**Hand-over note: palletizing robot arm for the packing-line catalogue**

I visited a maker of packing-line equipment that sells to integrators and to food and feed plants. They want their own palletizing robot arm, complete with pedestal and vacuum gripper, and expect to build 300 a year.

**What it must do**
- Carry 180 kg on the tool face, gripper included and centred under it, at 3,195 mm from the turning axis. Customers will later hang heavier grippers on it.
- With the first gripper, lift one filled carton of 550 x 400 x 390 mm, up to 25 kg.
- Stack from a 144 mm pallet on the floor up to 2.2 m, with carton centres 1.5 to 2.5 m from the turning axis.
- Serve stations all round, so it needs a full circle of swing.
- Swing at 90°/s and turn the load at 200°/s, at least. Eight cartons a minute, two shifts a day.
- Keep the load level to within half a degree over the stack. Nobody should be able to program a tilt.
- If power fails, the arm stays up and the carton stays on.

**What it meets**
- Tool face to ISO 9409-1-125-6-M10.
- A separate control cabinet (400 V drives, 24 V) and 6 bar plant air.
- A concrete floor. The floor plate stays within 1,100 mm square.
- A site forklift: 2,000 kg for everything.
- Indoor halls with cardboard dust, 5 to 40 °C.

**Price:** a middle-priced machine. Buyers compare prices, but a stopped line hurts them more.

**Shop:** sheet-metal work, welding, turning, milling up to gantry size, gear cutting without tooth grinding, assembly and painting. Suppliers cover sand, die and investment casting, forging, extrusion, moulding, printing, springs, heat treatment, plating and electronics.

The designer's answer:

**What the load asks of each joint**

The load weighs 180 x 9.81 = 1,766 N. I number the axes A1 (swing), A2 (shoulder), A3 (elbow), A5 (wrist tilt) and A6 (tool turn).

The links are 1,350 and 1,220 mm, the shoulder stands 350 mm ahead of the turning axis, and the tool hangs 280 mm ahead of the wrist. With the lower link 5° above horizontal, reach is 350 + 1,350 cos 5° + 1,220 + 280 = 3,195 mm.

About the wrist, the load makes 1,766 x 0.28 = 494 N m. With the wrist's own weight I take 600 N m.

**Keeping the carton level without a motor**

A fifth motor at the wrist would have to hold those 600 N m all day. The reducer that turns the tool gives 490, so a larger one would have to ride at the arm's end, and a wrong program could still tip the load.

I use two parallelograms instead. A rear rod runs from a post on the column to a bell crank at the elbow, and an upper rod runs from there to the wrist. The wrist then stays level with the power off.

The price is dead centres. The rear crank is 520 mm long and comes within 11° of one with the arm right back. Its lever is then 520 sin 11° = 99 mm, and the rod carries 600 / 0.099 = 6.1 kN. The upper rod's smallest lever is 300 sin 22° = 112 mm, or 5.3 kN.

With the arm right back, the rear rod also passes the elbow hub with its line only 99 mm from the hub's centre. It therefore bows out by 95 mm. It is iron, because a bowed rod flexes. The upper rod bows by 80 mm but rides farther out, where weight counts, so it is aluminium and deeper, 86 mm against 78.

**Where the elbow motor sits**

A motor at the shoulder could drive the forearm through a third rod. Over 155° of travel, a 520 mm crank would come within 12.5° of dead centre at each end. The lever would be 113 mm, and the elbow's 12,200 N m peak would put 108 kN in the rod.

The motor and reducer therefore sit at the elbow. They weigh 87 kg and cost the shoulder 87 x 9.81 x 1.345 = 1,150 N m.

**Helping the shoulder**

The load puts 1,766 x 2.565 = 4,530 N m on A2, since the level wrist keeps its 280 mm out of the sum. With the arm's own weight I estimate 10,700 N m. The motor gives 33 N m x 249.8 x 0.85 = 7,000 N m.

A spring balancer closes the gap. Three nested springs of about 42 N/mm pull 5.8 kN with the arm upright and 16.6 kN at full reach. On a 247 mm lever that is 4,100 N m, which leaves 6,600 for the motor. The worst comes with the link arm at 25° and the forearm level: 7,600 x cos 25° / cos 5° + 3,100 − 12,950 x 0.245 = 6,840 N m.

The margin is 160 N m, on estimated weights. Each kilogram at the wrist uses up 25, so forearm, wrist, bell crank and upper rod are aluminium A356. Base, column, post and link arm are ductile iron.

**Four drives**

| Axis | Ratio | Rated / peak N m | Top speed |
|---|---|---|---|
| A1 | 214 | 3,100 / 7,700 | 105°/s |
| A2 | 250 | 7,000 / 17,500 | 107°/s |
| A3 | 229 | 4,900 / 12,200 | 114°/s |
| A6 | 148 | 490 / 1,200 | 242°/s |

- **A1** only accelerates. The load's inertia is 180 x 3.195² = 1,840 kg m², and the arm's comes on top.
- **A3** holds about 3,100 N m.
- **A6** turns a 1,200 x 800 mm load of 31 kg m², so 490 N m gives 200°/s in 0.22 s, motor inertia aside.

A1 to A3 each have the same type of 7 kW servo motor, which keeps spares simple. All four motors have brakes. The reducers are bought cycloidal units with their main bearings inside. At A1 the tilting moment can reach 17,500 N m from the A2 drive, 4,100 from the balancer and about 12 kN x 0.35 m from the force at the shoulder, some 26,000 N m in all. The supplier must confirm the A1 bearings for it.

Twelve M16 screws of class 12.9 fix the A2 carrier. By friction they hold 103 kN x 0.15 x (9 x 0.108 + 3 x 0.080) m = 18,700 N m, only 7% above the peak. Preload and friction are assumed and must be proved on the joint, or a friction shim added.

**A full circle, and cables through the middle**

A1 and A6 use hollow reducers, each driven by a spur stage from a motor standing beside the axis. Cables rise through A1 after a loop in the base. At A6, air and signals pass through a rotary union, so nothing twists there.

A1 travels ±185°, which a fixed stop can't allow. A dog on the column drags a slider along a pocket in the base until it meets a polyurethane pad at 186°. A2 and A3 have cast dogs and 80 mm buffers.

The harness runs in conduit past the post, up the link arm and over the elbow. Sockets, resolver board and air regulator share one panel on the base.

**Why it stands on 1,100 mm**

Bolted to the floor, the arm would lift its tool face to 2,131 mm. The gripper hangs 240 mm below that, so the cups would stop at 1,891 mm, short of the stack's top. The pedestal adds 1,100 mm. It is a welded frame of 125 mm square tube. Its top is faced and drilled after welding, so the robot stands on a flat seat.

**Holding the carton**

Ten 80 mm cups hold 170 N each, 1,700 N against 245 N of weight. The carton hangs 80 mm off the tool axis, so at full reach and speed the swing pulls sideways with up to 25 x 1.83² x 3.275 = 274 N. At a friction of 0.5 the cups hold (1,700 − 245) x 0.5 = 728 N. The ejector has a normally open valve and a non-return valve.

**Processes for 300 a year**

The big pieces are hollow, carry many seats and change section all along. Sand casting with cores suits this number; dies over a metre long would not pay back, and weldments would need jigs and stress relief. The castings get draft and 3 mm of stock on most machined faces. Link arm and forearm also have core holes that are plugged later. The aluminium castings go out for T6 treatment.

Pins, discs and caps are turned, and most plates are laser- or plasma-cut. The spur gears are hobbed and case-hardened. Their flanks stay as hobbed, so they will be noisier than ground ones.

**Assembly and service**

1. Weld, face and anchor the pedestal.
2. Screw the A1 reducer into the column and the base to the reducer from below, then lower all three onto two locating pins and bolt down.
3. Add A1 motor, post, A2 reducer, link arm and A2 motor.
4. Fit the forearm with its reducer, then the A3 motor and the wrist.
5. Fit rods, bell crank and balancer. The springs are squeezed in a press while the balancer's eye is screwed on.
6. Fit gripper and harness, fill with oil, and zero each driven axis at its gauge cartridge.

The cable room opens at the socket panel and at a hatch below. The oil plugs are reached from outside.

**Check against the brief**

- **180 kg at 3,195 mm:** not shown for A2, at 6,840 of 7,000 N m. Weigh the moving pieces and redo the sum before release; if it runs over, the link arm must lose weight. The arm as a whole is to be tested, and the A1 bearings need the supplier's word.
- **Carton of 25 kg:** not fully shown. The cups hold 728 N sideways against 274, but braking, lifting and leaky card aren't in that sum. Fix the acceleration limits, then test. Heavier loads need another gripper.
- **Stack:** met. With the carton's 80 mm offset at its worst, the cups still rise to 2,740 mm, against 2,200, anywhere between 1.5 and 2.5 m out. They come down to the first layer's top at 534 mm. At 1.5 m this takes the forearm up to 115° below horizontal, with 120° allowed.
- **Full circle:** met, 370°.
- **Speeds:** met by gearing, 105 and 242°/s against 90 and 200. A2 can't reach its top speed with full load at full reach.
- **Eight cartons a minute:** to be tested.
- **Two shifts:** to be tested. That is about 1.9 million cartons a year, and the springs are sized for two million full strokes with only 3 to 6% in hand. That is about a year at one stroke a carton. Working strokes are shorter, but the spring maker must confirm the life, and the springs be resized if it falls short.
- **No programmed tilt:** met, since A5 has no motor.
- **Level to 0.5°:** to be tested. I estimate 0.2° in mid range and about 0.5° at one end of the linkage's travel. The first layer at 1.5 m comes near such an end, so measure there first, with the lean of pedestal and A1 bearings included. Over 0.5°, the upper rod must be made stiffer. With the arm right back and up it is about 1°, outside the stacking area.
- **Power failure:** brakes and non-return valve are there; holding times are to be tested.
- **Tool face, cabinet supplies and air:** met, with six M10 on a 125 mm circle, 400 V and 24 V sockets and a 6 bar regulator.
- **Floor plate:** met, 960 mm square against 1,100. Its eight anchors and the concrete still have to be worked out.
- **Mass:** the budget is 1,093 + 384 + 30 = 1,507 kg. Adding up the pieces gives about 1,670 kg. Both are under 2,000; to be weighed.
- **Dust and temperature:** joints and gear rooms are sealed, but the balancer's pull rod still needs a wiper; to be tested.
- **Price:** not costed.

One more place to watch is the fillet at the foot of the column's cheek. I expect about 180 MPa there at A2's peak, to be measured on the first column. Fix the iron's grade and work out its fatigue first.

design.py (build123d, millimetres) builds the pieces and their assembly, and ends with product, the parts list, where each made piece names the folder of its shop programs. Its other words: bodies: what moves as one, the first standing still; joins: how the copies of a body hold; joints: a tree, each at 0 in the pose drawn; stops: copies that meet at the end of a range; loops: pins that close a linkage; couples: gears, screws, belts and cables; followers: pushed along until they touch; springs: their two ends; order: each copy with the way it comes from, and how far; show: about six seconds of the product at work; stands: false if it is held, hung or bolted down; mounted: what a wall, door or bench holds; pushed: stays until it is moved on; yearly: how many are made in a year; spec: the ratings, loads, sizes and flows of such a product; drives: what moves each axis; tools: tool points with their payload; unit: two parts of one bought reducer or screw; harnesses: wires and cables with their ends, holds and runs, cut to length; tolerances: datums, sizes and fits that matter, by piece. Part 1 of 5:

FILE: design.py
"""Palletizing robot, 180 kg at 3,195 mm: four servo axes, a wrist levelled by two rods, a spring balancer, on its pedestal with a vacuum gripper."""

import math
from bisect import bisect
from collections import defaultdict, namedtuple
from functools import cache
from itertools import accumulate

from build123d import *


# ---------------------------------------------------------------- sizes
# The arm's pieces are drawn in side view: x forward or along the link, y up, z along the joint axes to the robot's right.

# Axes and links
A2_OUT, A2_UP = 350, 675
LINK_L, FOREARM_L = 1350, 1220
A6_OUT, A6_DOWN = 280, 210
A1, A2, A3, A6 = 38, -104, 114, -126
RANGES = {"A1": (-185, 185), "A2": (-140, -5), "A3": (0, 155), "A6": (-350, 350)}
FOREARM_DIP = (-15, 120)  # the controller keeps A2 + A3 within this, 22 degrees and more off the upper rod's dead centres
DIP_STOPS = (-26, 130)  # a buffer in the wrist's fork ends it 12 degrees short of them
ZEROING = {"A1": 0, "A2": -90, "A3": 90, "A6": 0}  # the pose in which each cartridge's pin finds its mark

# Levelling linkage: two parallelograms. The rated load asks 600 N m of it, on levers of 99 mm and more.
# This tips the flange by 0.2 degrees in mid range, and by about 1 with the arm right back and up, where the linkage still bears over four times as much.
REAR_ARM, REAR_ANGLE, ROD_BOW = 520, 151, 95  # 11 degrees off dead centre with the link arm right back
FRONT_ARM, FRONT_ANGLE, UPPER_BOW = 300, 38, 80  # the upper rod passes beside the link arm, and bows round the bell crank's hub
BOSS_W, BOSS_GAP, EYE_LIP = 52, 3, 5
CRANK_LEFT, CRANK_RIGHT, CRANK_FRONT = 220, 280, 271
POST_FACE, POST_LEFT, POST_RIGHT, SHELF_X = 235, 232, 276, -72

# Castings
STOCK, RIDGE, DRAFT = 3, 8, 1.5  # stock on a face, and at the parting on one that leans
LINK_LEFT, LINK_MID, LINK_RIGHT, LINK_WALL = 40, 128, 215, 12
FOOT_R, HEAD_R = 216, 179
LINK_ROWS = [(x, -y, y, 47, 208, 5, LINK_MID) for x, y in ((60, 185), (200, 150), (400, 122), (800, 100), (1100, 102), (1220, 124), (1320, 155))]
LINK_WINDOWS = [(520, 25), (800, 20)]  # core prints
FOREARM_MID, FOREARM_WALL = -30, 14
ELBOW_R, ELBOW_LEFT, TIP_R, TIP_HALF = 168, -150, 80, 60
FOREARM_ROWS = [(*r, 4.5, FOREARM_MID) for r in ((30, -125, 148, -141, 16), (200, -48, 160, -138, 18), (400, -32, 150, -125, 28), (700, -46, 118, -100, 40),
                                                (1000, -66, 85, -70, 52), (1110, -67, 74, -55, 53), (1215, -64, 64, -52, 52))]
FOREARM_WINDOWS = [(420, 58), (850, 22)]  # core prints
WINDOW_D = 60
JOINT_FACE, PILOT_DEPTH = 25, 5  # where the A2 and A3 carriers enter column and forearm
A2_MOTOR_Z, A3_MOTOR_Z = -160, -40
FORK_GAP, FORK_HALF, FORK_R = 65, 95, 74
WRIST_R, WRIST_TOP, HORN_R = 112, 142, 44
HORN_ROWS = [(y, -front, -back, z0, z1, 3, (z0 + z1) / 2) for y, back, front, z0, z1 in ((-100, 95, 250, 50, 90), (-50, 72, 276, 52, 112), (0, 100, 274, 68, 130),
                                                                                       (60, 155, 268, 102, 160), (120, 190, 268, 142, 192), (180, 206, 266, 170, 212))]
TABLE_R, TABLE_LOW, TABLE_TOP, HUB_R = 270, 350, 392, 230  # the column's deck; its hub hangs in the base's well, with the A1 gears in it
GEAR_ROOF, SADDLE, PLATEAU = 372, 418, 482
SEAT_R, SEAT_T, NECK_R, LEG_R, SEAT_LEGS = 120, 33, 47, 13, (94, (45, 225))  # the A1 motor's seat stands on a neck and two legs, open between them
CHEEK_R, CHEEK_BACK = 190, -22
HEEL_R = 20  # the fillet in which the cheek runs out on the cable's boss
UPRIGHT_ROWS = [(-10, 175, (214, 440, 80)), (-85, 163, (226, 424, 60)), (A2_MOTOR_Z - STOCK, 138, (248, 406, 30))]  # z, radius round A2, circle at the foot

# Base and pedestal
BASE_W, BASE_FOOT, BASE_R, BASE_H, BASE_WALL, BASE_BACK, DECK = 754, 25, 286, 335, 10, 470, 185
BASE_BOLTS = [(x, y) for x in (-330, 330) for y in (-330, -210, 210, 330)]
BASE_DOWELS = [(-330, 0), (330, 0)]  # a round pin and a diamond pin
PEDESTAL_H, PEDESTAL_W, TUBE, TUBE_WALL, TUBE_R, MID_RAIL = 1100, 720, 125, 6, 12, 470
TOP_W, TOP_T, TOP_STOCK, TOP_HOLE = 780, 28, 2, 420
FLOOR_W, FLOOR_T, FLOOR_HOLE = 960, 20, 440
HATCH_W, HATCH_T = 460, 2  # closes the cable room from below
HATCH_SCREWS = [spot for a in (-165, -55, 55, 165) for b in (-220, 220) for spot in ((a, b), (b, a))]
PANEL_W, PANEL_H, PANEL_T, PANEL_Z = 552, 296, 4, 182
GASKET_T, GASKET_GAP = 2, 1.6  # free and tightened; a gasket is drawn free, into both its faces
GASKET_BITE = (GASKET_T - GASKET_GAP) / 2
PANEL_OPENING, PANEL_NOTCH, PANEL_EAR = (500, 240), (96, 70, 46), (58, 80, 160)  # notch: top, bottom, depth; ear: width, height at its tip and at its root
PANEL_SCREWS = [(x, y) for x in (-262, -88, 88, 262) for y in (-134, 134)] + [(-262, 0), (262, 0)]
SOCKET_SPOTS = [(x, 8) for x in (-125, -50, 25, 100, 175)]
SOCKET_SCREWS = [(x, y) for x in (-16, 16) for y in (-41.5, 41.5)]  # bulkhead housing, size 10B
AIR_SPOT, REGULATOR_SPOT, REGULATOR_PORT = (178, 88), (228, -92), 32
BOARD_W, BOARD_H, BOARD_T, BOARD_SPOT, STANDOFF_L = 84, 216, 1.6, (-198, 0), 16
BOARD_HOLES = [(x, y) for x in (-36, 36) for y in (-102, 0, 102)]
RESOLVER_SOCKETS, DATA_SOCKET = {"A1": (-27, 86), "A2": (27, 86), "A3": (-27, -86), "A6": (27, -86)}, (-20, 0)

# Bought drives. Cycloidal reducers: two stages, three cranks, 64 pins.
Reducer = namedtuple("Reducer", "flange spigot race carrier bore length z0 z1 crank_r crank_d sun case_pcd case_n case_m hub_pcd hub_angles hub_m hollow rated kg inner_pcd", defaults=(0,))
R1 = Reducer(440, 375, 340, 300, 110, 128, 50, 90, 108, 34, 140, 410, 16, 16, 250, (-30, -10, 10, 30), 16, True, 3100, 80)
R2 = Reducer(395, 330, 300, 264, 52, 140, 25, 60, 76, 36, 31, 363, 16, 16, 216, (-15, 0, 15), 16, False, 7000, 92, 160)
R3 = Reducer(325, 275, 248, 220, 52, 124, 25, 60, 55, 30, 24, 300, 16, 12, 180, (-22.5, -7.5, 7.5, 22.5), 14, False, 4900, 57)
R6 = Reducer(222, 182, 162, 146, 65, 66, 20, 36, 58, 12, 78, 204, 12, 8, 100, (-15, 15), 10, True, 490, 14)
RING_PINS, SPIGOT_L, HUB_SINK, HUB_SCREW = 64, 18, 13, 150  # A3's twelve screws, class 12.9 at 100 kN, hold 16,200 N m by friction
DRAIN_R, DRAIN_ANGLE, DRAIN_Z, DRAIN_D = 118, 105, DECK - 25, 10  # A1's oil runs off through carrier and deck to the base's front
Motor = namedtuple("Motor", "frame flange length pilot pcd bolt screw shaft shaft_l key key_l end_m plug kw nm amps rpm kg")
MAIN = Motor(180, 18, 320, 130, 215, 12, 35, 28, 80, (8, 7, 4), 50, 8, 40, 7, 33, 16, 4500, 30)
SMALL = Motor(110, 10, 140, 95, 130, 8, 20, 16, 40, (5, 5, 3), 25, 6, 23, 1.3, 4, 3.5, 6000, 4.8)  # round, with a domed cap
SHAFT_SHOULDER, MOTOR_PILOT = 5, 4

# Spur stages ahead of the hollow reducers, case-hardened to 60 HRC
# Bores, faces and journal are ground after hardening. The flanks are hobbed to size, as there is no gear grinder
Stage = namedtuple("Stage", "module pinion wheel angle width hub_d end end_screw seat pcd bolt bearing foot_bearing seal tube_bore backlash case")
S1 = Stage(3, 20, 120, 67.5, 29, 51, 149, 90, 148, 176, 8, (140, 175, 18), (130, 165, 18), (110, 140, 12), 98, 0.07, 0.6)
S6 = Stage(1.5, 25, 115, 70, 12, 32, 41, 16, 86, 104, 5, (80, 100, 10), (75, 95, 10), (65, 85, 8), 58, 0.04, 0.4)
SUN_FLOAT = 0.5  # each sun stands on a bearing in its carrier, 61826 or 61815; its upper bearing floats this far under the floor of its seat
STEADY, STEADY_GRIP, STEADY_Z = (45, 68, 12), 0.02, 78  # a bearing 61909 steadies the long A1 pinion in the seat's neck, this far under the motor
INPUT_SEAL = (45, 62, 8)
MOTOR_RINGS = {S1: (140, 3), S6: (100, 2)}  # these two motors close their gear rooms, each on an O-ring round its pilot: bore and cord

# Pivots on double-row angular-contact bearings 3207, 3210 and 3214
Pivot = namedtuple("Pivot", "name number d D B eye pcd n m shank grams")
ROD = Pivot("Rod", 3207, 35, 72, 27, 112, 92, 4, 6, 48, 440)
SPRING = Pivot("Balancer", 3210, 50, 90, 30.2, 130, 110, 6, 6, 68, 670)
HUB = Pivot("Crank", 3214, 70, 125, 39.7, 180, 152, 6, 8, 0, 1850)
DISC_T, DISC_SEAT, CAP_T, PIN_M, RING_GRIP, CUP_GRIP = 14, 6, 10, 12, 0.015, 0.04
TAPER_D, TAPER_OD, TAPER_T, TAPER_B, TAPER_SEAT, AXLE_D = 50, 90, 21.75, 20, 26, 62  # taper roller bearings 30210 at A5

# Spring balancer, along its axis from the lower pin
BALANCER_Z, BALANCER_UP, BALANCER_ALONG = -75, 250, 1060
CAN_D, CAN_WALL, CAN_FLANGE, CAN_PCD, CAN_TOP, CAN_L = 190, 8, 220, 198, 120, 570
EYE_L, PULL_D, PULL_L, PULL_M, PULL_THREAD = 100, 36, 538, 24, 30
LID_T, GUIDE_D, GUIDE_L, PISTON_D, PISTON_T, PISTON_BOSS = 20, 66, 70, 168, 14, 21
SEAT_RIM, SEAT_H, MANDREL_L = (125, 133), 6, 85  # a rim centres the two larger springs, and two sleeves on the rod guide the inner one
PULL_NECK, MANDREL_PLAY = 32, 1  # the sleeves sit on a neck of the rod, between its shoulder and the spring plate, with room to grow when warm
PULL_FIT, BUSH_D, BUSH_GRIP = 0.06, 44, 0.06  # the bush's bore closes by its grip, and then clears the chromed rod by 0.04
# Outside, wire, active coils and free length of the three nested springs. The middle one has no guide, and is short enough not to buckle
OUTER_SPRING, MIDDLE_SPRING, INNER_SPRING = (168, 17, 12.5, 730), (124, 13, 15, 600), (87, 9.5, 22.5, 660)

# End stops. Within a degree past the range of A2 and A3 a cast dog squeezes a buffer squarely against a cast lug, with 13 MPa at the drive's peak.
BUFFER_D, BUFFER_L, BUFFER_PLATE, BUFFER_M, BUFFER_STUD, BUFFER_Z = 80, 40, 4, 12, 20, 92
A2_STOP_R, A2_DOG, A3_STOP_R, A3_DOG, LUG_LEFT, LUG_RIGHT = 268, 46, 226, (32, 52), 49, 138  # radii, and the dogs' faces in degrees from their link
# A1 turns more than once round: the column's dog drags a slider along a pocket in the base until it meets a pad
A1_STOP_R, A1_OVERRUN, A1_DOG_T, SLIDER, SLIDER_PEG, STOP_PAD, STOP_COVER = 390, 1, 44, (100, 60, 24), (40, 80), (30, 54, 22), (370, 112, 10)
STOP_SCREWS = [(x, y) for x in (-160, -95, -30, 30, 95, 160) for y in (-42, 42)]
A5_STOP, A5_PIN, A5_BUFFER_D, A5_DOG_R = (110, -52), (25, 180), 45, 125  # radius and angle on the wrist; the pin across the fork
GAUGE_REACH, MARK_Z, A1_MARK_R, A2_MARK, A3_MARK = 66, 46, 292, (238, -36), (200, 75)  # from a zeroing cartridge's seat to its mark on the other link

# Tool flange ISO 9409-1-125-6-M10, and the gripper
FLANGE_D, FLANGE_T, FLANGE_PCD, FLANGE_PILOT, DOWEL_ANGLE = 160, 22, 125, 80, 30
ADAPTER_H, PLATE_L, PLATE_W, PLATE_T, PLATE_R = 50, 400, 300, 12, 6
RAIL_L, RAIL_W, RAIL_H, RAIL_Y = 730, 40, 40, 130
END_T, END_H, END_X = 20, 90, (-185, 345)
CHAMBER_W, CHAMBER_H, CHAMBER_Y, CHAMBER_DROP = 100, 50, 100, 63
OUTLET_Z, OUTLET_ANGLE, OUTLET_L = -34, -30, 168  # the air leaves the wrist sideways, and rises beyond the zeroing cartridge
CUP_D, CUP_H, CUP_PITCH = 80, 50, 100  # this gripper is rated for cartons of 25 kg, which its ten cups hold twice over at full speed and reach
CARTON = (550, 400, 390)
G14, G12 = (13.16, 1.337), (20.96, 1.814)  # pipe threads G1/4 and G1/2

# Harness clamps DIN 3015: bore, length, height of a half, screw pitch, screw length
Clamp = namedtuple("Clamp", "name bore length half pitch screw")
BIG, TRUNK = Clamp("Conduit", 34, 70, 29, 52, 70), Clamp("Trunk", 32, 70, 29, 52, 70)
SLIM, TINY = Clamp("Bundle", 17, 48, 18, 33, 45), Clamp("Hose", 12, 34, 13, 20, 35)
CLAMP_W = 30
CARRIER_PLATE, CARRIER_PADS = (180, 96, 5), [(35, 0), (-55, 0)]  # the two plates on the forearm; the clamp stands over the first pad

PITCH = {3: 0.5, 4: 0.7, 5: 0.8, 6: 1, 8: 1.25, 10: 1.5, 12: 1.75, 14: 2, 16: 2, 20: 2.5, 24: 3}
CLEAR = {3: 3.4, 4: 4.5, 5: 5.5, 6: 6.6, 8: 9, 10: 11, 12: 13.5, 14: 15.5, 16: 17.5, 20: 22, 24: 26}

# ---------------------------------------------------------------- features
# A machined feature stands at a place whose z points out of the metal.

Seat = namedtuple("Seat", "note at d depth core lead fit", defaults=(0, 0, False))  # a bore or spot face; core: what is open already; lead: its chamfer
Flat = namedtuple("Flat", "note at w h depth")
Pocket = namedtuple("Pocket", "note at w h depth")
Groove = namedtuple("Groove", "note at d w depth")
Holes = namedtuple("Holes", "note at spots d depth thread pitch through ream point", defaults=(0, 0, False, False, 140))
BELOW, ABOVE = (Align.CENTER, Align.CENTER, Align.MAX), (Align.CENTER, Align.CENTER, Align.MIN)
FLIP, UPRIGHT = Rot(180, 0, 0), Rot(-90, 0, 0)
POCKET_R = 10


def polar(r, angle, about=(0, 0)):
    return about[0] + r * math.cos(math.radians(angle)), about[1] + r * math.sin(math.radians(angle))


def circle_of(pcd, count, start=None):
    return [polar(pcd / 2, (180 / count if start is None else start) + 360 * k / count) for k in range(count)]


def up(z, at=(0, 0)):
    return Pos(*at, z)


def down(z, at=(0, 0)):
    return Pos(*at, z) * FLIP


def flipped(spots):
    return [(x, -y) for x, y in spots]


def tapped(note, at, spots, m, engaged, pitch=None, through=False):
    pitch = pitch or PITCH[m]
    thread = engaged if through else math.ceil(engaged + 1.5 * pitch)
    return Holes(note, at, spots, m, thread if through else math.ceil(thread + 3 * pitch), thread, pitch, through)


def drilled(note, at, spots, d, depth):
    return Holes(note, at, spots, d, depth, through=True)


def sunk(note, at, spots, d, depth):
    return Holes(note, at, spots, d, depth, point=180)


def reamed(note, at, spots, d, depth, through=False):
    return Holes(note, at, spots, d, depth, through=through, ream=True)


def outline(corners):
    """A face from corners (x, y) or (x, y, radius)."""
    points, edges, ends = [Vector(*c[:2]) for c in corners], [], []
    for k, corner in enumerate(corners):
        p = points[k]
        a, b = (points[k - 1] - p).normalized(), (points[(k + 1) % len(points)] - p).normalized()
        if len(corner) < 3:
            ends.append((p, p))
            continue
        half = math.radians(a.get_angle(b)) / 2
        ends.append((p + a * (corner[2] / math.tan(half)), p + b * (corner[2] / math.tan(half))))
        edges.append(Edge.make_three_point_arc(ends[-1][0], p + (a + b).normalized() * (corner[2] / math.sin(half) - corner[2]), ends[-1][1]))
    edges += [Edge.make_line(ends[k - 1][1], ends[k][0]) for k in range(len(ends)) if (ends[k - 1][1] - ends[k][0]).length > 1e-6]
    return facing_up(edges)


def belt(circles):
    """The face inside a belt laid anticlockwise round circles (x, y, r); one of negative radius presses it in from outside."""
    turns = []
    for (x0, y0, r0), (x1, y1, r1) in zip(circles, circles[1:] + circles[:1]):
        turns.append(math.degrees(math.atan2(y1 - y0, x1 - x0) - math.acos((r0 - r1) / math.hypot(x1 - x0, y1 - y0))))
    edges = []
    for k, (x, y, r) in enumerate(circles):
        a, b, after = turns[k - 1], turns[k], circles[(k + 1) % len(circles)]
        middle = a + ((b - a) % 360) / 2 if r > 0 else a - ((a - b) % 360) / 2
        edges += [Edge.make_three_point_arc(*(polar(r, t, (x, y)) for t in (a, middle, b))), Edge.make_line(polar(r, b, (x, y)), polar(after[2], b, after))]
    return facing_up(edges)


def facing_up(edges):
    face = Face(Wire(edges))
    return face if face.normal_at().Z > 0 else -face


def oblong(w, h, r, at=(0, 0)):
    return outline([(at[0] + i * w / 2, at[1] + j * h / 2, r) for i, j in ((-1, -1), (1, -1), (1, 1), (-1, 1))])


def spun(profile, at=Pos()):
    """A solid of revolution about z from corners (r, z) or (r, z, radius)."""
    return at * Solid.revolve(Plane.XZ * outline(profile), 360, Axis.Z)


def prism(face, z0, z1):
    return Solid.extrude(up(z0) * face, (0, 0, z1 - z0))


def slab(face, z0, z1, mid, edge=0, draft=DRAFT):
    """A cast plate: the outline lies on the parting at mid, and leans in toward z0 and z1, where its edges are rounded."""
    with BuildPart() as plate:
        for z in (z0, z1):
            if z != mid:
                extrude(up(mid) * (face if z > mid else -face), abs(z - mid), taper=draft)
        if edge:
            fillet([e for z in (z0, z1) if z != mid for e in plate.edges().filter_by_position(Axis.Z, z - 0.2, z + 0.2)], edge)
    return plate.part.solid()


def draft_faces(z0, z1):
    """Leans the top and bottom of a body that is moulded on its side, and parted at y = 0."""
    add(Rot(90, 0, 0) * slab(outline([(-400, z0), (400, z0), (400, z1), (-400, z1)]), -400, 400, 0, draft=1), mode=Mode.INTERSECT)


def lying_plate(face, z0, z1, edges):
    """A plate of a casting that is moulded on its side, with its lower and upper edges rounded."""
    with BuildPart() as plate:
        add(prism(face, z0 - 1, z1 + 1))
        draft_faces(z0, z1)
        for z, radius in zip((z0, z1), edges):
            fillet([e for e in plate.edges().filter_by_position(Axis.Z, z - 7, z + 7) if e.bounding_box().size.Y > 0.1], radius)
    return plate.part


def drum(r, z0, z1, mid, edge, at=(0, 0)):
    """A cast hub, widest on the parting."""
    lean = math.tan(math.radians(DRAFT))
    return spun([(0, z0), (r - (mid - z0) * lean, z0, edge[0]), (r, mid), (r - (z1 - mid) * lean, z1, edge[1]), (0, z1)], up(0, at))


def blend(builder, shape, radius):
    """Adds a body to a casting, with a fillet in the corner where they meet."""
    before = builder.part
    add(shape)
    fillet(new_edges(before, shape, combined=builder.part), radius)


def pegs(d, z0, z1, spots=((0, 0),), mode=Mode.ADD):
    with Locations(*[up(z0, spot) for spot in spots]):
        Cylinder(d / 2, z1 - z0, align=ABOVE, mode=mode)


def bores(d, z0, z1, spots=((0, 0),)):
    pegs(d, z0, z1, spots, Mode.SUBTRACT)


def machine(*features):
    """Cuts seats, flats, pockets, grooves and holes into the piece that is being built."""
    cuts = []
    for f in features:
        if isinstance(f, Seat):
            mouth = [(f.d / 2, -f.lead), (f.d / 2 + f.lead, 0)] if f.lead else [(f.d / 2, 0)]
            cuts += [spun([(0, -f.depth), (f.d / 2, -f.depth), *mouth, (0, 0)], f.at)]
        elif isinstance(f, Flat):
            cuts += [f.at * Pos(-f.w / 2, -f.h / 2, -f.depth) * Solid.make_box(f.w, f.h, f.depth)]
        elif isinstance(f, Pocket):
            cuts += [f.at * prism(oblong(f.w, f.h, POCKET_R), -f.depth, 0)]
        elif isinstance(f, Groove):
            cuts += [spun([(f.d / 2, 0), (f.d / 2, -f.depth), (f.d / 2 + f.w, -f.depth), (f.d / 2 + f.w, 0)], f.at)]
        else:
            r = round(f.d - f.pitch, 1) / 2 if f.thread and not f.through else f.d / 2
            tip = 0 if f.through or f.point == 180 else r / math.tan(math.radians(f.point / 2))
            thread = [(r, -f.thread), (f.d / 2, -f.thread)] if r < f.d / 2 else []
            hole = spun([(0, -f.depth - tip), (r, -f.depth), *thread, (f.d / 2, 0), (0, 0)])
            cuts += [f.at * Pos(*spot) * hole for spot in f.spots]
    add(cuts, mode=Mode.SUBTRACT)


def teeth(module, count, backlash):
    """An involute gear's outline, 20 degrees, with a tooth on +x."""
    pitch, pressure = module * count / 2, math.radians(20)
    base, root, tip = pitch * math.cos(pressure), pitch - 1.25 * module, pitch + module
    involute = lambda r: math.tan(math.acos(base / r)) - math.acos(base / r)
    half = lambda r: math.degrees((math.pi * module / 2 - backlash) / (2 * pitch) + involute(pitch) - involute(max(r, base)))
    radii, edges = [max(base, root) + (tip - max(base, root)) * k / 4 for k in range(5)], []
    for k in range(count):
        a, step = 360 * k / count, 360 / count
        for side in (-1, 1):
            edges.append(Edge.make_spline([Vector(*polar(r, a + side * half(r))) for r in radii]))
            if root < base:
                edges.append(Edge.make_line(polar(root, a + side * half(base)), polar(base, a + side * half(base))))
        edges.append(Edge.make_three_point_arc(polar(tip, a - half(tip)), polar(tip, a), polar(tip, a + half(tip))))
        edges.append(Edge.make_three_point_arc(polar(root, a + half(root)), polar(root, a + step / 2), polar(root, a + step - half(root))))
    return facing_up(edges)


def section(x, y0, y1, z0, z1, n, mid):
    """The outline across X at x: y0 to y1 wide on the parting at mid, z0 to z1 high, leaning in by the draft. n: 2 an ellipse, 6 nearly square."""
    y, half, edges = (y0 + y1) / 2, (y1 - y0) / 2, []
    for high in (z1 - mid, z0 - mid):
        lean = math.tan(math.radians(DRAFT)) * abs(high)
        turns = [k * math.pi / 400 for k in range(401)]
        rise = [math.sin(t) ** (2 / n) if 0 < k < 400 else 0 for k, t in enumerate(turns)]
        fine = [Vector(x, y + (half - lean * r) * math.copysign(abs(math.cos(t)) ** (2 / n), math.cos(t)), mid + high * r) for t, r in zip(turns, rise)]
        run = [0, *accumulate((b - a).length for a, b in zip(fine, fine[1:]))]
        spots = [(bisect(run, s := run[-1] * k / 12) - 1, s) for k in range(1, 12)]
        points = [fine[0], *(fine[i] + (fine[i + 1] - fine[i]) * ((s - run[i]) / (run[i + 1] - run[i])) for i, s in spots), fine[-1]]
        ways = [Vector(0, -lean, way * high).normalized() * (run[-1] / 12) for way in (1, -1)]
        edges.append(Edge.make_spline(points, ways, parameters=list(range(13)), scale=False))
    return Wire(edges)


def even(rows, count=10):
    """Rows at even steps, on curves that pass through the given ones and never overshoot them."""
    steps = [b[0] - a[0] for a, b in zip(rows, rows[1:])]
    rates = [[(v - u) / h for u, v in zip(a, b)] for a, b, h in zip(rows, rows[1:], steps)]
    slopes = [rates[0], *([2 * p * q / (p + q) if p * q > 0 else 0 for p, q in zip(a, b)] for a, b in zip(rates, rates[1:])), rates[-1]]
    for i in range(count):
        s, k = i * sum(steps) / (count - 1), 0
        while k < len(steps) - 1 and s > steps[k]:
            s, k = s - steps[k], k + 1
        t, h = s / steps[k], steps[k]
        yield [(1 + 2 * t) * (1 - t) ** 2 * a + t * (1 - t) ** 2 * h * p + t * t * (3 - 2 * t) * b + t * t * (t - 1) * h * q for a, b, p, q in zip(rows[k], rows[k + 1], slopes[k], slopes[k + 1])]


def body(rows, wall=0):
    """A smooth solid along X through sections; with a wall, the room inside it."""
    return Solid.make_loft([section(x, y0 + wall, y1 - wall, z0 + wall, z1 - wall, n, mid) for x, y0, y1, z0, z1, n, mid in even(rows)])


# ---------------------------------------------------------------- places that follow from the sizes

A2_AT, A3_AT, A5_AT = (A2_OUT, A2_UP), (LINK_L, 0), (FOREARM_L, 0)
REAR_PIN, FRONT_PIN = polar(REAR_ARM, REAR_ANGLE), polar(FRONT_ARM, FRONT_ANGLE)
POST_PIN, LOWER_PIN, UPPER_PIN = polar(REAR_ARM, REAR_ANGLE, A2_AT), (A2_OUT, A2_UP + BALANCER_UP), (BALANCER_ALONG, 0)
CARRIER_Z = JOINT_FACE - PILOT_DEPTH
HAND = Pos(A6_OUT, -A6_DOWN) * UPRIGHT  # the tool face, seen from the wrist
ORIGIN = [(0, 0)]


def eye_width(pivot):
    return EYE_LIP + round(pivot.B) + 15


def motor_spot(stage):
    return polar(stage.module * (stage.pinion + stage.wheel) / 2, stage.angle)


def hub_spots(unit):
    """A row of screws through each post of a carrier, and on A2 one more inside the row."""
    in_post = [(unit.hub_pcd, a) for a in unit.hub_angles] + ([(unit.inner_pcd, 0)] if unit.inner_pcd else [])
    return [polar(pcd / 2, post + a) for post in (60, 180, 300) for pcd, a in in_post]


def hub_dowels(unit):
    """The pilot centres a carrier, and one diamond pin clocks it."""
    return [(unit.hub_pcd / 2, 0)]


def case_spots(unit):
    return circle_of(unit.case_pcd, unit.case_n)


def clamp_spots(clamp):
    return [(0, -clamp.pitch / 2), (0, clamp.pitch / 2)]


HORN_FACE = CRANK_FRONT - eye_width(ROD) - 2 * BOSS_GAP
PIN_FACE = BALANCER_Z + eye_width(SPRING) / 2 + BOSS_GAP
A1_MOTOR = up(PLATEAU, motor_spot(S1)) * Rot(0, 0, S1.angle - 135)
A6_MOTOR = up(WRIST_TOP, motor_spot(S6)) * Rot(0, 0, S6.angle)

# Where the harness clamps stand on their pieces; the harness runs along x
BASE_CLAMP = Pos(175, 0, 80) * Rot(0, 0, 90) * FLIP
SHELF_CLAMP = UPRIGHT * Pos(SHELF_X, -135, 694) * Rot(0, 0, 225)
POST_CLAMP = Pos(62, 492, POST_RIGHT - 2)
LINK_CLAMPS = [Pos(400, -45, LINK_RIGHT), Pos(900, -45, LINK_RIGHT)]
CRANK_CLAMP = Pos(0, 135, 300) * Rot(0, 0, 90)
CARRIERS = [down(-125, (555, 50)) * Rot(0, 0, 6), down(-87, (1035, 4)) * Rot(0, 0, 180)]
FOREARM_PADS = [at * Pos(*spot) for at in CARRIERS for spot in CARRIER_PADS]
WRIST_CLAMP = Pos(112, -52, -FORK_HALF)
ELBOW_BRACKET = Pos(215, 85, -146)
TURRET_BRACKET = Pos(-100, -58, SADDLE)


def eye_seat(pivot, at):
    """From the cap's side; at lies on the eye's other face."""
    top = at * up(eye_width(pivot))
    return [Seat("eye face", top * up(STOCK), pivot.eye + 4, STOCK, pivot.D - 18), Seat("bearing seat M7", top, pivot.D - RING_GRIP, eye_width(pivot) - EYE_LIP, pivot.D - 18, 1, True),
            tapped("cap screws", top, circle_of(pivot.pcd, pivot.n), pivot.m, 15)]


def eye_back(pivot, at):
    return [Seat("eye face", at * down(-STOCK), pivot.eye + 4, STOCK, pivot.D - 18), Seat("lip bore", at * FLIP, pivot.D - 10, EYE_LIP + 1, pivot.D - 18)]


def eye_core(pivot, z0, z1, at=(0, 0)):
    return drum(pivot.D / 2 - 7.5, z0 - 25, z1 + 25, (z0 + z1) / 2, (2, 2), at)


def pin_seat(pivot, at, face_d, depth, core=0):
    return [Seat("boss face", at * up(STOCK), face_d, STOCK, core), Seat("pin bore H7", at, pivot.d + 5, depth, core, 1, True)]


def clamp_seat(clamp, at, stock=STOCK):
    return [Seat("clamp pad", at * up(stock), clamp.length + 14, stock), tapped("clamp screws", at, clamp_spots(clamp), 6, clamp.screw - 2 * clamp.half)]


def clamp_pad(clamp, at, height):
    r = clamp.length / 2 + 6
    return spun([(0, -height), (r + height / 8, -height), (r, STOCK, 2), (0, STOCK)], at)


def motor_seat(motor, at, core, stock=STOCK, face_d=0):
    return [Seat("motor face", at * up(stock), face_d or round(1.34 * motor.frame), stock, core), Seat("motor pilot H7", at, motor.pilot, MOTOR_PILOT + 1, core, 1, True),
            tapped("motor screws", at, circle_of(motor.pcd, 4), motor.bolt, motor.screw - motor.flange + 2)]


def motor_groove(stage, at):
    d, cord = MOTOR_RINGS[stage]
    return Groove("O-ring groove", at, d, cord + 1, 0.8 * cord)


def carrier_seat(unit, at, face_d):
    floor = at * up(-PILOT_DEPTH)
    return [Seat("joint face", at * up(STOCK), face_d, STOCK, 44), Seat("carrier pilot H7", at, unit.carrier, PILOT_DEPTH, 44, 1, True),
            Seat("seal seat H8", floor, INPUT_SEAL[1], INPUT_SEAL[2] + 2, 44, 1, True), Groove("O-ring groove", floor, unit.hub_pcd + 24, 4, 2.4),
            tapped("carrier screws", floor, hub_spots(unit), unit.hub_m, HUB_SCREW + HUB_SINK - unit.length), sunk("carrier pin, rough", floor, hub_dowels(unit), 15.5, 21),
            Seat("carrier pin H7", floor * Pos(*hub_dowels(unit)[0]), 16, 21, 15.5, 0, True)]


def plug_seat(at, spots, wall, rise=STOCK):
    return [sunk("oil plug seats", at * up(rise), spots, 24, rise), tapped("oil plugs", at, spots, 16, wall, 1.5, True)]


def outward(r, angle, z):
    return Rot(0, 0, angle) * Pos(r, 0, z) * Rot(0, 90, 0)


Stop = namedtuple("Stop", "r angle side")  # where a dog meets its buffer; the lug lies anticlockwise of it if side is 1
A2_STOPS = [Stop(A2_STOP_R, side * A2_DOG - limit, side) for limit, side in zip(RANGES["A2"], (1, -1))]
A3_STOPS = [Stop(A3_STOP_R, face - limit, side) for limit, face, side in zip(RANGES["A3"], A3_DOG[::-1], (1, -1))]


def behind(stop, *corners):
    """Corners given outward from the buffer's axis, and backward from the face on which it meets the dog."""
    return [(*polar(stop.side * back, stop.angle + 90, polar(stop.r + out, stop.angle)), *rest) for out, back, *rest in corners][::stop.side]


def buffer_place(stop, parting):
    """On the lug's face, which leans by the draft."""
    lean = math.copysign(DRAFT, stop.side * (parting - BUFFER_Z))
    return Rot(0, 0, stop.angle) * Pos(stop.r, stop.side * BUFFER_L, parting) * Rot(lean, 0, 0) * up(BUFFER_Z - parting) * Rot(90 * stop.side, 0, 0)


def buffer_thread(at):
    return tapped("buffer stud", at, ORIGIN, BUFFER_M, BUFFER_STUD)


def gauge_thread(at, wall):
    return Holes("zeroing cartridge", at, ORIGIN, 8, wall, 12, PITCH[8])


def gauge_seat(at, rise, wall):
    return [sunk("gauge seat", at * up(rise), ORIGIN, 24, rise), gauge_thread(at, wall)]


def zero_mark(at):
    return Holes("zero mark", at, ORIGIN, 8, 0.5, point=118)


def mark_seat(at):
    return [Seat("mark pad", at * up(STOCK), 28, STOCK), zero_mark(at)]


def mark_pad(at):
    return spun([(0, -8), (13, -8), (12, STOCK, 2), (0, STOCK)], at)


# ---------------------------------------------------------------- base

PANEL_FACE = Pos(0, -BASE_BACK, PANEL_Z) * Rot(90, 0, 0)
BASE_MARK, BASE_EARTH = up(BASE_H + 3, polar(A1_MARK_R, ZEROING["A1"] - 90)), down(DECK - 40, (-60, -172))
BASE_DRAIN = outward(BASE_R - 4, DRAIN_ANGLE, DRAIN_Z)
STOP_SEAT, STOP_TURN = up(BASE_H - STOCK, (0, -A1_STOP_R)), math.radians(RANGES["A1"][1] + A1_OVERRUN - 180)
STOP_FLOOR = STOP_SEAT * up(-SLIDER[2] - 0.5)
STOP_TRAVEL = round(A1_STOP_R * math.tan(STOP_TURN) + (A1_DOG_T + SLIDER_PEG[0]) / 2 / math.cos(STOP_TURN))
STOP_END = STOP_TRAVEL + SLIDER[0] / 2 + STOP_PAD[0]
BASE_BELOW = [Flat("mounting face", Pos(0, -48, -4) * FLIP, BASE_W + 4, 856, 4), sunk("carrier screw seats", down(DECK - 33), hub_spots(R1), 28, STOCK),
              sunk("clamp pad", BASE_CLAMP * up(STOCK), [(0, -20), (0, 0), (0, 20)], 48, STOCK), clamp_seat(BIG, BASE_CLAMP)[1],
              sunk("earth pad", BASE_EARTH * up(STOCK), ORIGIN, 30, STOCK), tapped("earth screw", BASE_EARTH, ORIGIN, 6, 10),
              Holes("foot bolts", down(0), BASE_BOLTS, CLEAR[24], BASE_FOOT + STOCK, through=True, point=180)]
BASE_ABOVE = [Seat("deck", up(DECK + PILOT_DEPTH + STOCK), 336, STOCK, 100), Seat("carrier pilot H7", up(DECK + PILOT_DEPTH), R1.carrier, PILOT_DEPTH, 100, 1, True),
              Seat("tube collar", up(DECK), R1.bore + 21, 6, 100), Groove("O-ring groove", up(DECK), R1.hub_pcd + 24, 4, 2.4),
              drilled("carrier screws", up(DECK), hub_spots(R1), CLEAR[16], 33), sunk("bolt seats", up(BASE_FOOT + STOCK), BASE_BOLTS, 48, STOCK),
              reamed("locating pins", up(BASE_FOOT + STOCK), BASE_DOWELS, 20, BASE_FOOT + STOCK, True), *mark_seat(BASE_MARK),
              Groove("O-ring groove", up(DECK, polar(DRAIN_R, DRAIN_ANGLE)), 16, 4, 2.4), Holes("oil drain", up(DECK), [polar(DRAIN_R, DRAIN_ANGLE)], DRAIN_D, DECK - DRAIN_Z),
              Pocket("stop cover seat", STOP_SEAT * up(STOCK), STOP_COVER[0] + 2, STOP_COVER[1] + 2, STOCK), Pocket("slider pocket", STOP_SEAT, 2 * STOP_END, SLIDER[1] + 0.5, SLIDER[2] + 0.5),
              tapped("stop cover screws", STOP_SEAT, STOP_SCREWS, 10, 15)]
BASE_GALLERY = Holes("oil gallery", BASE_DRAIN * up(1), ORIGIN, 16, BASE_R - DRAIN_R + 2, 14, 1.5, point=118)
BASE_BEHIND = [Flat("panel face", PANEL_FACE * Pos(0, -15, STOCK), 2 * BASE_R + 4, BASE_H + 12, STOCK), tapped("panel screws", PANEL_FACE, PANEL_SCREWS, 6, 10)]


def panel_outline(w, h, r, grow=0, ear=()):
    """Notched at the top, where the base's wall comes down behind the A1 stop."""
    top, bottom, floor = PANEL_NOTCH[0] / 2 + grow, PANEL_NOTCH[1] / 2 + grow, PANEL_H / 2 - PANEL_NOTCH[2] - grow
    return outline([(-w / 2, h / 2, r), (-w / 2, -h / 2, r), (w / 2, -h / 2, r), *(ear or [(w / 2, h / 2, r)]), (top, h / 2, 8), (bottom, floor, 16), (-bottom, floor, 16), (-top, h / 2, 8)])


def panel_opening():
    return panel_outline(*PANEL_OPENING, 20, 18)


def base_plan(inset, back):
    r = BASE_R - inset
    return belt([(0, 0, r), (24 - r, -back + 24, 24), (r - 24, -back + 24, 24)])


@cache
def base_outside():
    with BuildPart() as base:
        add(slab(oblong(BASE_W, BASE_W, 47), -4, BASE_FOOT + STOCK, -4, 5))
        blend(base, slab(base_plan(0, BASE_BACK + 90), -4, BASE_H, -4, 8), 12)
        ribs = [Rot(0, 0, a) for a in (18, 55, 90, 125, 162)] + [Pos(0, y) * Rot(0, 0, a) for y in (-110, -270) for a in (0, 180)]
        rib = Solid.make_loft([(up(20) * oblong(110, 24, 8, (BASE_R + 25, 0))).outer_wire(), (up(250) * oblong(34, 12, 5, (BASE_R - 13, 0))).outer_wire()])
        add([at * rib for at in ribs])
        add(spun([(0, DECK + 8), (163, DECK + 8), (168, DECK - 7, 5), (BASE_R - 25, DECK - 7, 10), (BASE_R - 21, BASE_H + 1), (0, BASE_H + 1)]), mode=Mode.SUBTRACT)
        add(mark_pad(BASE_MARK))
    return base.part


@cache
def base_cores():
    """The cable room"""
    with BuildPart() as room:
        add(slab(base_plan(BASE_WALL + 1, BASE_BACK - 22), 14, BASE_H - BASE_WALL, 14, 8))
        add(spun([(0, DECK - 33), (146, DECK - 33), (152, DECK - 27), (BASE_R - 9, DECK - 27), (BASE_R - 6, BASE_H), (0, BASE_H)]), mode=Mode.SUBTRACT)
        add([Rot(0, 0, a) * Rot(90, 0, 0) * prism(outline([(150, DECK - 20), (BASE_R, DECK - 125), (BASE_R, DECK - 20)]), -6, 6) for a in (-10, 30, 70, 110, 150, 190)], mode=Mode.SUBTRACT)
        add(BASE_CLAMP * slab(oblong(40, 80, 12), -85, STOCK, -85), mode=Mode.SUBTRACT)
        add([STOP_SEAT * prism(oblong(STOP_COVER[0] + 16, STOP_COVER[1] + 16, 5), -35, 0), spun([(0, -20), (15, -20), (13, STOCK, 2), (0, STOCK)], BASE_EARTH)], mode=Mode.SUBTRACT)
        add(spun([(0, DRAIN_R - BASE_R - 12), (15, DRAIN_R - BASE_R - 12, 6), (15, 10), (0, 10)], BASE_DRAIN), mode=Mode.SUBTRACT)
        add(drum(245, -70, 20, -4, (5, 2)))
        add(spun([(0, DECK - 55), (56, DECK - 55), (52, DECK + 80), (0, DECK + 80)]))
        add(PANEL_FACE * prism(panel_opening(), -30, 10))
        add(base_outside() & Pos(-400, -BASE_BACK - STOCK - 200, -10) * Solid.make_box(800, 200, 400))
    return [room.part]


def make_base():
    with BuildPart() as base:
        add(base_outside())
        add(base_cores(), mode=Mode.SUBTRACT)
        machine(*BASE_BELOW, *BASE_ABOVE, *BASE_BEHIND, BASE_GALLERY)
    return base.part


# ---------------------------------------------------------------- column and post

TABLE, TUBE_SEAL = DECK + R1.z1, GEAR_ROOF + 22
POST_FOOT, POST_SCREWS, POST_DOWELS = 344, [(x, y) for x in (-78, 78) for y in (367, 402)], [(-35, 367), (35, 402)]
COLUMN_PLUGS, FILLER_Z = [polar(168, 150)], GEAR_ROOF + 16
A2_GAUGE_SPOT = polar(A2_MARK[0], A2_MARK[1] - ZEROING["A2"], A2_AT)
A1_GAUGE, A2_GAUGE = UPRIGHT * up(BASE_MARK.position.Z + GAUGE_REACH, (-A1_MARK_R, 0)), down(MARK_Z - GAUGE_REACH, A2_GAUGE_SPOT)
COLUMN_BUFFERS = [Pos(*A2_AT) * buffer_place(stop, 0) for stop in A2_STOPS]
COLUMN_LEVEL = UPRIGHT * outward(TABLE_R - 1, 205, GEAR_ROOF - 3)
COLUMN_JIG = [*map(buffer_thread, COLUMN_BUFFERS), Holes("oil level plug", COLUMN_LEVEL * up(2), ORIGIN, 16, TABLE_R - R1.spigot / 2 + 4, 14, 1.5, point=118)]
BRACKET_SCREWS = [(-12, 0), (12, 0)]
COLUMN_BELOW = [Seat("reducer face", UPRIGHT * down(TABLE - 6), R1.flange + 24, 6, R1.spigot - 8), Seat("reducer spigot H7", UPRIGHT * down(TABLE), R1.spigot, SPIGOT_L + 6, R1.spigot - 8, 1, True),
                Seat("sun bearing seat H7", UPRIGHT * down(GEAR_ROOF), S1.bearing[1], S1.bearing[2], 160, 1, True), Seat("seal seat H8", UPRIGHT * down(TUBE_SEAL), *S1.seal[1:], 120, 1, True)]
COLUMN_ABOVE = [*motor_seat(MAIN, UPRIGHT * A1_MOTOR, 72, STOCK, 2 * SEAT_R - 6), Seat("pinion bearing seat H7", UPRIGHT * A1_MOTOR * up(2 - STEADY_Z), STEADY[1], 2 * STEADY[2], STEADY[1] - 8, 0, True),
                motor_groove(S1, UPRIGHT * A1_MOTOR), Seat("bracket pad", UPRIGHT * TURRET_BRACKET * up(RIDGE), 84, RIDGE), tapped("bracket screws", UPRIGHT * TURRET_BRACKET, BRACKET_SCREWS, 8, 14),
                *plug_seat(UPRIGHT * up(FILLER_Z), COLUMN_PLUGS, FILLER_Z - GEAR_ROOF, 4), *gauge_seat(A1_GAUGE, STOCK, 52)]
COLUMN_RIGHT = [*carrier_seat(R2, up(JOINT_FACE, A2_AT), 372), Seat("pin disc seat", up(JOINT_FACE + STOCK, LOWER_PIN), 70, STOCK), Flat("post pad", Pos(0, 384, POST_FACE + STOCK), 290, 84, STOCK),
                tapped("post screws", up(POST_FACE), POST_SCREWS, 16, 22), reamed("post dowels", up(POST_FACE), POST_DOWELS, 12, 22)]
COLUMN_LEFT = [*motor_seat(MAIN, down(A2_MOTOR_Z, A2_AT), 104), *pin_seat(SPRING, down(PIN_FACE, LOWER_PIN), 116, JOINT_FACE - PIN_FACE + STOCK), *gauge_seat(A2_GAUGE, 2, 49)]


def motor_stand():
    """A dished plate on a neck, which keeps the oil round the pinion, and on two waisted legs; a web ties it to the shoulder."""
    foot, under, top = TABLE_TOP - 8, PLATEAU - SEAT_T, PLATEAU + STOCK
    leg = spun([(0, foot - 8), (LEG_R + 12, foot - 8), (LEG_R, foot + 20, 40), (LEG_R, under - 20, 40), (LEG_R + 10, under + 10), (0, under + 10)])
    with BuildPart() as stand:
        add(spun([(0, TABLE + 28), (NECK_R, TABLE + 32, 16), (NECK_R, foot - 8), (NECK_R + 14, foot - 8), (NECK_R, foot + 16, 24), (NECK_R, under - 12, 14), (SEAT_R, under, 16), (SEAT_R, top - 8), (SEAT_R - 6, top), (0, top)]))
        add(prism(belt([(0, 0, 70), (*polar(155, -38), 45)]), under - 4, top - 9))
        add([up(0, polar(SEAT_LEGS[0], angle)) * leg for angle in SEAT_LEGS[1]])
    return stand.part


def deck_plan():
    return belt([(0, 0, TABLE_R), (230, 0, 100), (205, 120, 95), (*motor_spot(S1), SEAT_R)])


@cache
def column_outside():
    with BuildPart() as table:
        add(spun([(0, TABLE - 10), (HUB_R - 4, TABLE - 10), (HUB_R, TABLE_LOW - 10, 20), (HUB_R + 18, TABLE_LOW + 10), (0, TABLE_LOW + 10)]))
        draft_faces(TABLE - 5.5, PLATEAU)
        add(lying_plate(deck_plan(), TABLE_LOW, TABLE_TOP, (6, 6)))
        add(up(0, motor_spot(S1)) * motor_stand())
    saddle = lying_plate(belt([(0, 0, 102), (-96, 0, 42), (-96, -60, 38), (-70, -270, 38), (70, -270, 38), (74, 0, 42)]), POST_FOOT, SADDLE + 7, (4, 18))  # from the cable's boss to the post
    with BuildSketch() as cheek:
        add(belt([(*A2_AT, CHEEK_R), (140, 402, 46), (270, 402, 46)]))
        add([belt([(*LOWER_PIN, 60), (A2_OUT, A2_UP + 70, 100)]), belt([(*A2_GAUGE_SPOT, 22), (*A2_AT, 90)])])
        add([Pos(*A2_AT) * belt(behind(stop, (24, 62, 32), (-30, 128, 26), (-210, 40, 100))) for stop in A2_STOPS])
        offset(amount=40)
        offset(amount=-40)
    with BuildPart() as housing:
        add(Solid.make_loft([(up(z) * belt([(*A2_AT, r), foot])).outer_wire() for z, r, foot in UPRIGHT_ROWS]))
        fillet(housing.edges().group_by(Axis.Z)[0], 12)
    with BuildPart() as column:
        add(slab(cheek.face(), CHEEK_BACK, JOINT_FACE + STOCK, 0, 5))
        blend(column, housing.part, 10)
        blend(column, drum(47, PIN_FACE - STOCK, 5, 0, (3, 3), LOWER_PIN), 6)
        for stop in A2_STOPS:
            blend(column, slab(Pos(*A2_AT) * outline(behind(stop, (-44, BUFFER_L, 6), (46, BUFFER_L, 6), (46, 75, 20), (-44, 150, 10))), 0, LUG_RIGHT, 0, 2), 3)
        blend(column, UPRIGHT * saddle, HEEL_R)
        add(UPRIGHT * table.part)
        split(bisect_by=Plane.XY.offset(POST_FACE + STOCK), keep=Keep.BOTTOM)
        add(slab(outline([(240, 358, 6), (A1_STOP_R + 22, 358, 6), (A1_STOP_R + 22, 500, 6), (240, 500, 6)]), -A1_DOG_T / 2, A1_DOG_T / 2, 0, 3))
        add(slab(oblong(120, 52, 8, (38 - A1_MARK_R, A1_GAUGE.position.Y + STOCK - 26)), -20, 20, 0, 4))
    return column.part


@cache
def column_cores():
    """The gear room of A1 and the hollow behind the A2 motor"""
    r, neck, land, floor = R1.spigot / 2, STEADY[1] / 2 + STOCK, PLATEAU - STEADY_Z + 2, PLATEAU - S1.end - 16
    with BuildPart() as gears:
        add(spun([(0, TABLE - 60), (r - STOCK, TABLE - 60), (r - STOCK, TABLE + SPIGOT_L), (r + 2, TABLE + SPIGOT_L + 5), (r + 2, GEAR_ROOF, 3), (82, GEAR_ROOF), (82, TUBE_SEAL),
                  (62, TUBE_SEAL), (62, SADDLE + 60), (0, SADDLE + 60)]))
        add(spun([(0, floor), (neck, floor, 8), (neck, land - 22), (neck - 6, land - 16), (neck - 6, land - 7), (neck, land + 5), (neck, PLATEAU + 40), (0, PLATEAU + 42)], up(0, motor_spot(S1))))
    with BuildPart() as shoulder:
        loft([up(z) * belt([(*A2_AT, r), foot]) for z, r, foot in ((-24, 157, (222, 452, 54)), (-132, 131, (246, 434, 26)))])
        fillet(shoulder.edges().group_by(Axis.Z)[0] + shoulder.edges().group_by(Axis.Z)[-1], 15)
        add(spun([(0, -215), (53, -215), (56, -100), (27, -100), (24.5, 70), (0, 70)], up(0, A2_AT)))
    return [UPRIGHT * gears.part, shoulder.part]


def make_column():
    with BuildPart() as column:
        add(column_outside())
        add(column_cores(), mode=Mode.SUBTRACT)
        machine(*COLUMN_BELOW, *COLUMN_ABOVE, *COLUMN_RIGHT, *COLUMN_LEFT, *COLUMN_JIG)
    return column.part


POST_MID = (POST_LEFT + POST_RIGHT) / 2
POST_INNER = [Flat("foot", Pos(0, POST_FOOT + 40, POST_LEFT) * FLIP, 260, 84, STOCK), *pin_seat(ROD, down(CRANK_RIGHT - BOSS_W, POST_PIN), 128, 2)]
POST_OUTER = [*pin_seat(ROD, up(CRANK_RIGHT, POST_PIN), 128, BOSS_W - 1), drilled("foot screws", up(POST_RIGHT), POST_SCREWS, CLEAR[16], POST_RIGHT - POST_FACE),
              sunk("foot screw seats", up(POST_RIGHT), POST_SCREWS, 26, 18), reamed("dowels", up(POST_RIGHT), POST_DOWELS, 12, POST_RIGHT - POST_FACE, True), *clamp_seat(BIG, POST_CLAMP, 2)]
POST_ABOVE = clamp_seat(BIG, SHELF_CLAMP, 6)


@cache
def post_outside():
    with BuildPart() as post:
        add(slab(belt([(-80, POST_FOOT + 30, 30), (82, POST_FOOT + 30, 30), (66, 494, 46), (32, 604, -58), (*POST_PIN, 52), (-905, 560, -800)]), POST_LEFT, POST_RIGHT, POST_MID, 8))
        blend(post, drum(62, CRANK_RIGHT - BOSS_W - STOCK, CRANK_RIGHT + STOCK, POST_MID, (5, 5), POST_PIN), 5)
        for sizes in (((76, 34, 700), (70, 26, 697)), ((26, 130, 690), (20, 14, 687))):  # the shelf and its rib: width, depth and top, at the root and at the tip
            loft([up(z) * oblong(w, h, 6, (SHELF_X, top - h / 2)) for z, (w, h, top) in zip((POST_MID, 95), sizes)])
    return post.part


def make_post():
    with BuildPart() as post:
        add(post_outside())
        machine(*POST_INNER, *POST_OUTER, *POST_ABOVE)
    return post.part


# ---------------------------------------------------------------- link arm

LINK_BUFFERS = [Pos(*A3_AT) * buffer_place(stop, LINK_MID) for stop in A3_STOPS]
LINK_MARKS = [down(MARK_Z, polar(*A2_MARK)), down(MARK_Z, polar(*A3_MARK, A3_AT))]
LINK_VENT = Pos(712, 101, LINK_MID) * UPRIGHT
LINK_JIG = [*map(buffer_thread, LINK_BUFFERS), tapped("core vent", LINK_VENT * up(2), ORIGIN, 16, LINK_WALL + 4, 1.5, True)]
COVER_D, COVER_T, COVER_PCD, COVER_Z = 240, 6, 220, LINK_RIGHT - STOCK
TRUNNION_D, TRUNNION_T, TRUNNION_PCD = 190, 14, 162

PIN_FLOOR, PIN_SCREW = PIN_FACE + SPRING.shank + 2, 55  # the balancer pin's bore, and the seat of its screw
LINK_PLUGS = [polar(142, a) for a in (76, 256)] + [polar(114, a, A3_AT) for a in (90, 270)]
CASE_SINK, CASE_SEAT = {R2: 20, R3: 15}, {R2: 26, R3: 20}  # the cast troughs for the case screws' heads: depth, and width of the floor


def case_seat(unit, at):
    shoulder = CARRIER_Z + unit.z1
    return [Seat("reducer shoulder", down(shoulder - STOCK, at), unit.flange + 2, STOCK, unit.spigot - 8),
            Seat("reducer spigot H7", down(shoulder, at), unit.spigot, SPIGOT_L + 2, unit.spigot - 8, 1, True)]


def window_seat(at, rise, depth):
    return [Seat("plug face", at * up(rise), WINDOW_D + 16, rise, WINDOW_D - 12), Seat("core hole", at, WINDOW_D, depth, WINDOW_D - 12, 1)]


LINK_INNER = [*case_seat(R2, (0, 0)), *case_seat(R3, A3_AT), *[f for at in LINK_MARKS for f in mark_seat(at)], Seat("pin bore floor", down(PIN_FLOOR - STOCK, UPPER_PIN), SPRING.d - 8, STOCK),
              *pin_seat(SPRING, down(PIN_FACE, UPPER_PIN), 100, PIN_FLOOR - PIN_FACE, SPRING.d - 8), drilled("pin screw", down(PIN_FLOOR, UPPER_PIN), ORIGIN, CLEAR[PIN_M], PIN_SCREW - PIN_FLOOR)]
LINK_OUTER = [Seat("cover seat", up(LINK_RIGHT), COVER_D + 2, STOCK, 170), Groove("O-ring groove", up(COVER_Z), 195, 4, 2.4), tapped("cover screws", up(COVER_Z), circle_of(COVER_PCD, 8), 8, 14),
              Seat("trunnion face", up(LINK_RIGHT - TRUNNION_T + STOCK, A3_AT), TRUNNION_D - 8, STOCK, 106), Seat("trunnion seat H7", up(LINK_RIGHT, A3_AT), TRUNNION_D, TRUNNION_T, TRUNNION_D - 8, 1, True),
              Groove("O-ring groove", up(LINK_RIGHT - TRUNNION_T, A3_AT), 130, 4, 2.4),
              tapped("trunnion screws", up(LINK_RIGHT - TRUNNION_T, A3_AT), circle_of(TRUNNION_PCD, 8), 10, 18),
              *[f for unit, at in ((R2, (0, 0)), (R3, A3_AT)) for f in (
                  Groove("case screw seats", up(LINK_RIGHT - CASE_SINK[unit] + STOCK, at), unit.case_pcd - CASE_SEAT[unit], CASE_SEAT[unit], STOCK),
                  drilled("case screws", up(LINK_RIGHT - CASE_SINK[unit], at), case_spots(unit), CLEAR[unit.case_m], LINK_RIGHT - CASE_SINK[unit] - CARRIER_Z - unit.z1))],
              sunk("pin screw seat", up(LINK_RIGHT, UPPER_PIN), ORIGIN, 20, LINK_RIGHT - PIN_SCREW), *plug_seat(up(COVER_Z), LINK_PLUGS, 14), drilled("oil ways", up(COVER_Z), LINK_PLUGS, 14.5, 48),
              *[f for at in LINK_WINDOWS for f in window_seat(up(206, at), STOCK, 14)], *[f for at in LINK_CLAMPS for f in clamp_seat(BIG, at)]]


@cache
def link_outside():
    with BuildPart() as link:
        add(body(LINK_ROWS))
        blend(link, drum(FOOT_R, LINK_LEFT, LINK_RIGHT, LINK_MID, (10, 16)), 20)
        blend(link, drum(HEAD_R, LINK_LEFT, LINK_RIGHT, LINK_MID, (10, 14), A3_AT), 20)
        add(spun([(0, PIN_FACE - STOCK), (44, PIN_FACE - STOCK, 3), (54, 42, 25), (80, 56), (0, 56)], up(0, UPPER_PIN)))
        lugs = [Pos(*A3_AT) * outline(behind(stop, (-80, BUFFER_L, 6), (44, BUFFER_L, 6), (44, 80, 24), (-100, 125, 6))) for stop in A3_STOPS]
        dogs = [outline(behind(Stop(A2_STOP_R, -side * A2_DOG, side), (-80, 0, 6), (42, 0, 6), (42, 75, 24), (-80, 75, 6))) for side in (1, -1)]
        add([slab(face, LUG_LEFT, LUG_RIGHT, LINK_MID, 3) for face in lugs + dogs] + [mark_pad(at) for at in LINK_MARKS])
        for at in LINK_CLAMPS:
            blend(link, clamp_pad(BIG, at, 22), 5)
        for unit, at in ((R2, (0, 0)), (R3, A3_AT)):
            r, half, floor = unit.case_pcd / 2, CASE_SEAT[unit] / 2 + 1, LINK_RIGHT - CASE_SINK[unit] + STOCK
            add(spun([(r - half, floor), (r + half, floor), (r + half + 1, LINK_RIGHT + 1), (r - half - 1, LINK_RIGHT + 1)], up(0, at)), mode=Mode.SUBTRACT)
    return link.part


@cache
def link_cores():
    """The two reducer rooms and the hollow between them"""
    with BuildPart() as hollow:
        add(body(LINK_ROWS, LINK_WALL))
        bores(2 * FOOT_R - 6, 0, 250)
        bores(2 * HEAD_R - 6, 0, 250, [A3_AT])
        add([prism(oblong(130, LINK_WALL, 5, (BALANCER_ALONG, y)), 0, 250) for y in (-32, 32)], mode=Mode.SUBTRACT)  # two webs carry the balancer's boss
        add([spun([(0, -30), (36, -30, 5), (42, 0), (0, 0)], at) for at in LINK_CLAMPS], mode=Mode.SUBTRACT)
        add([spun([(0, 180), (WINDOW_D / 2 - 2, 180), (WINDOW_D / 2 - 5, 260), (0, 260)], up(0, at)) for at in LINK_WINDOWS])
    seat, wide, r = LINK_RIGHT - TRUNNION_T + STOCK, TRUNNION_D / 2 - STOCK, SPRING.d / 2 - 1
    rooms = [spun([(0, -20), (unit.flange / 2 + 0.5, -20), (unit.flange / 2 + 4, 77), (unit.spigot / 2 - STOCK, 77), (unit.spigot / 2 - STOCK, mouth[0][1], 8), *mouth, (mouth[-1][0] - 2, 260), (0, 260)], up(0, at))
             for unit, at, mouth in ((R2, (0, 0), [(90, 185)]), (R3, A3_AT, [(55, 167), (55, seat), (wide, seat)]))]
    return [hollow.part, *rooms, spun([(0, PIN_FACE - 70), (r - 3, PIN_FACE - 70), (r, PIN_FLOOR - STOCK), (0, PIN_FLOOR - STOCK)], up(0, UPPER_PIN))]


def make_link_arm():
    with BuildPart() as link:
        add(link_outside())
        add(link_cores(), mode=Mode.SUBTRACT)
        machine(*LINK_INNER, *LINK_OUTER, *LINK_JIG)
    return link.part


# ---------------------------------------------------------------- forearm

A3_GAUGE_SPOT = polar(A3_MARK[0], A3_MARK[1] + ZEROING["A3"])
A3_GAUGE = down(MARK_Z - GAUGE_REACH, A3_GAUGE_SPOT)
FOREARM_PLUGS = [up(z, at) for z, at in zip((25, 42), FOREARM_WINDOWS)]


def tip_seat(at):
    return [Seat("tip face", at * up(STOCK), 2 * TIP_R + 4, STOCK, 72), Seat("bearing seat P7", at, TAPER_OD - CUP_GRIP, TIP_HALF - TAPER_SEAT, 72, 1, True)]


FOREARM_RIGHT = [*carrier_seat(R3, up(JOINT_FACE), 2 * ELBOW_R + 4), *tip_seat(up(TIP_HALF, A5_AT)), *[f for at in FOREARM_PLUGS for f in window_seat(at, 10, 14)]]
FOREARM_LEFT = [*motor_seat(MAIN, down(A3_MOTOR_Z), 52), *tip_seat(down(-TIP_HALF, A5_AT)), *[f for at in FOREARM_PADS for f in clamp_seat(SLIM, at)],
                Seat("bracket pad", ELBOW_BRACKET * down(-STOCK), 64, STOCK), tapped("bracket screws", ELBOW_BRACKET * FLIP, BRACKET_SCREWS, 8, 14), *gauge_seat(A3_GAUGE, 10, 39)]
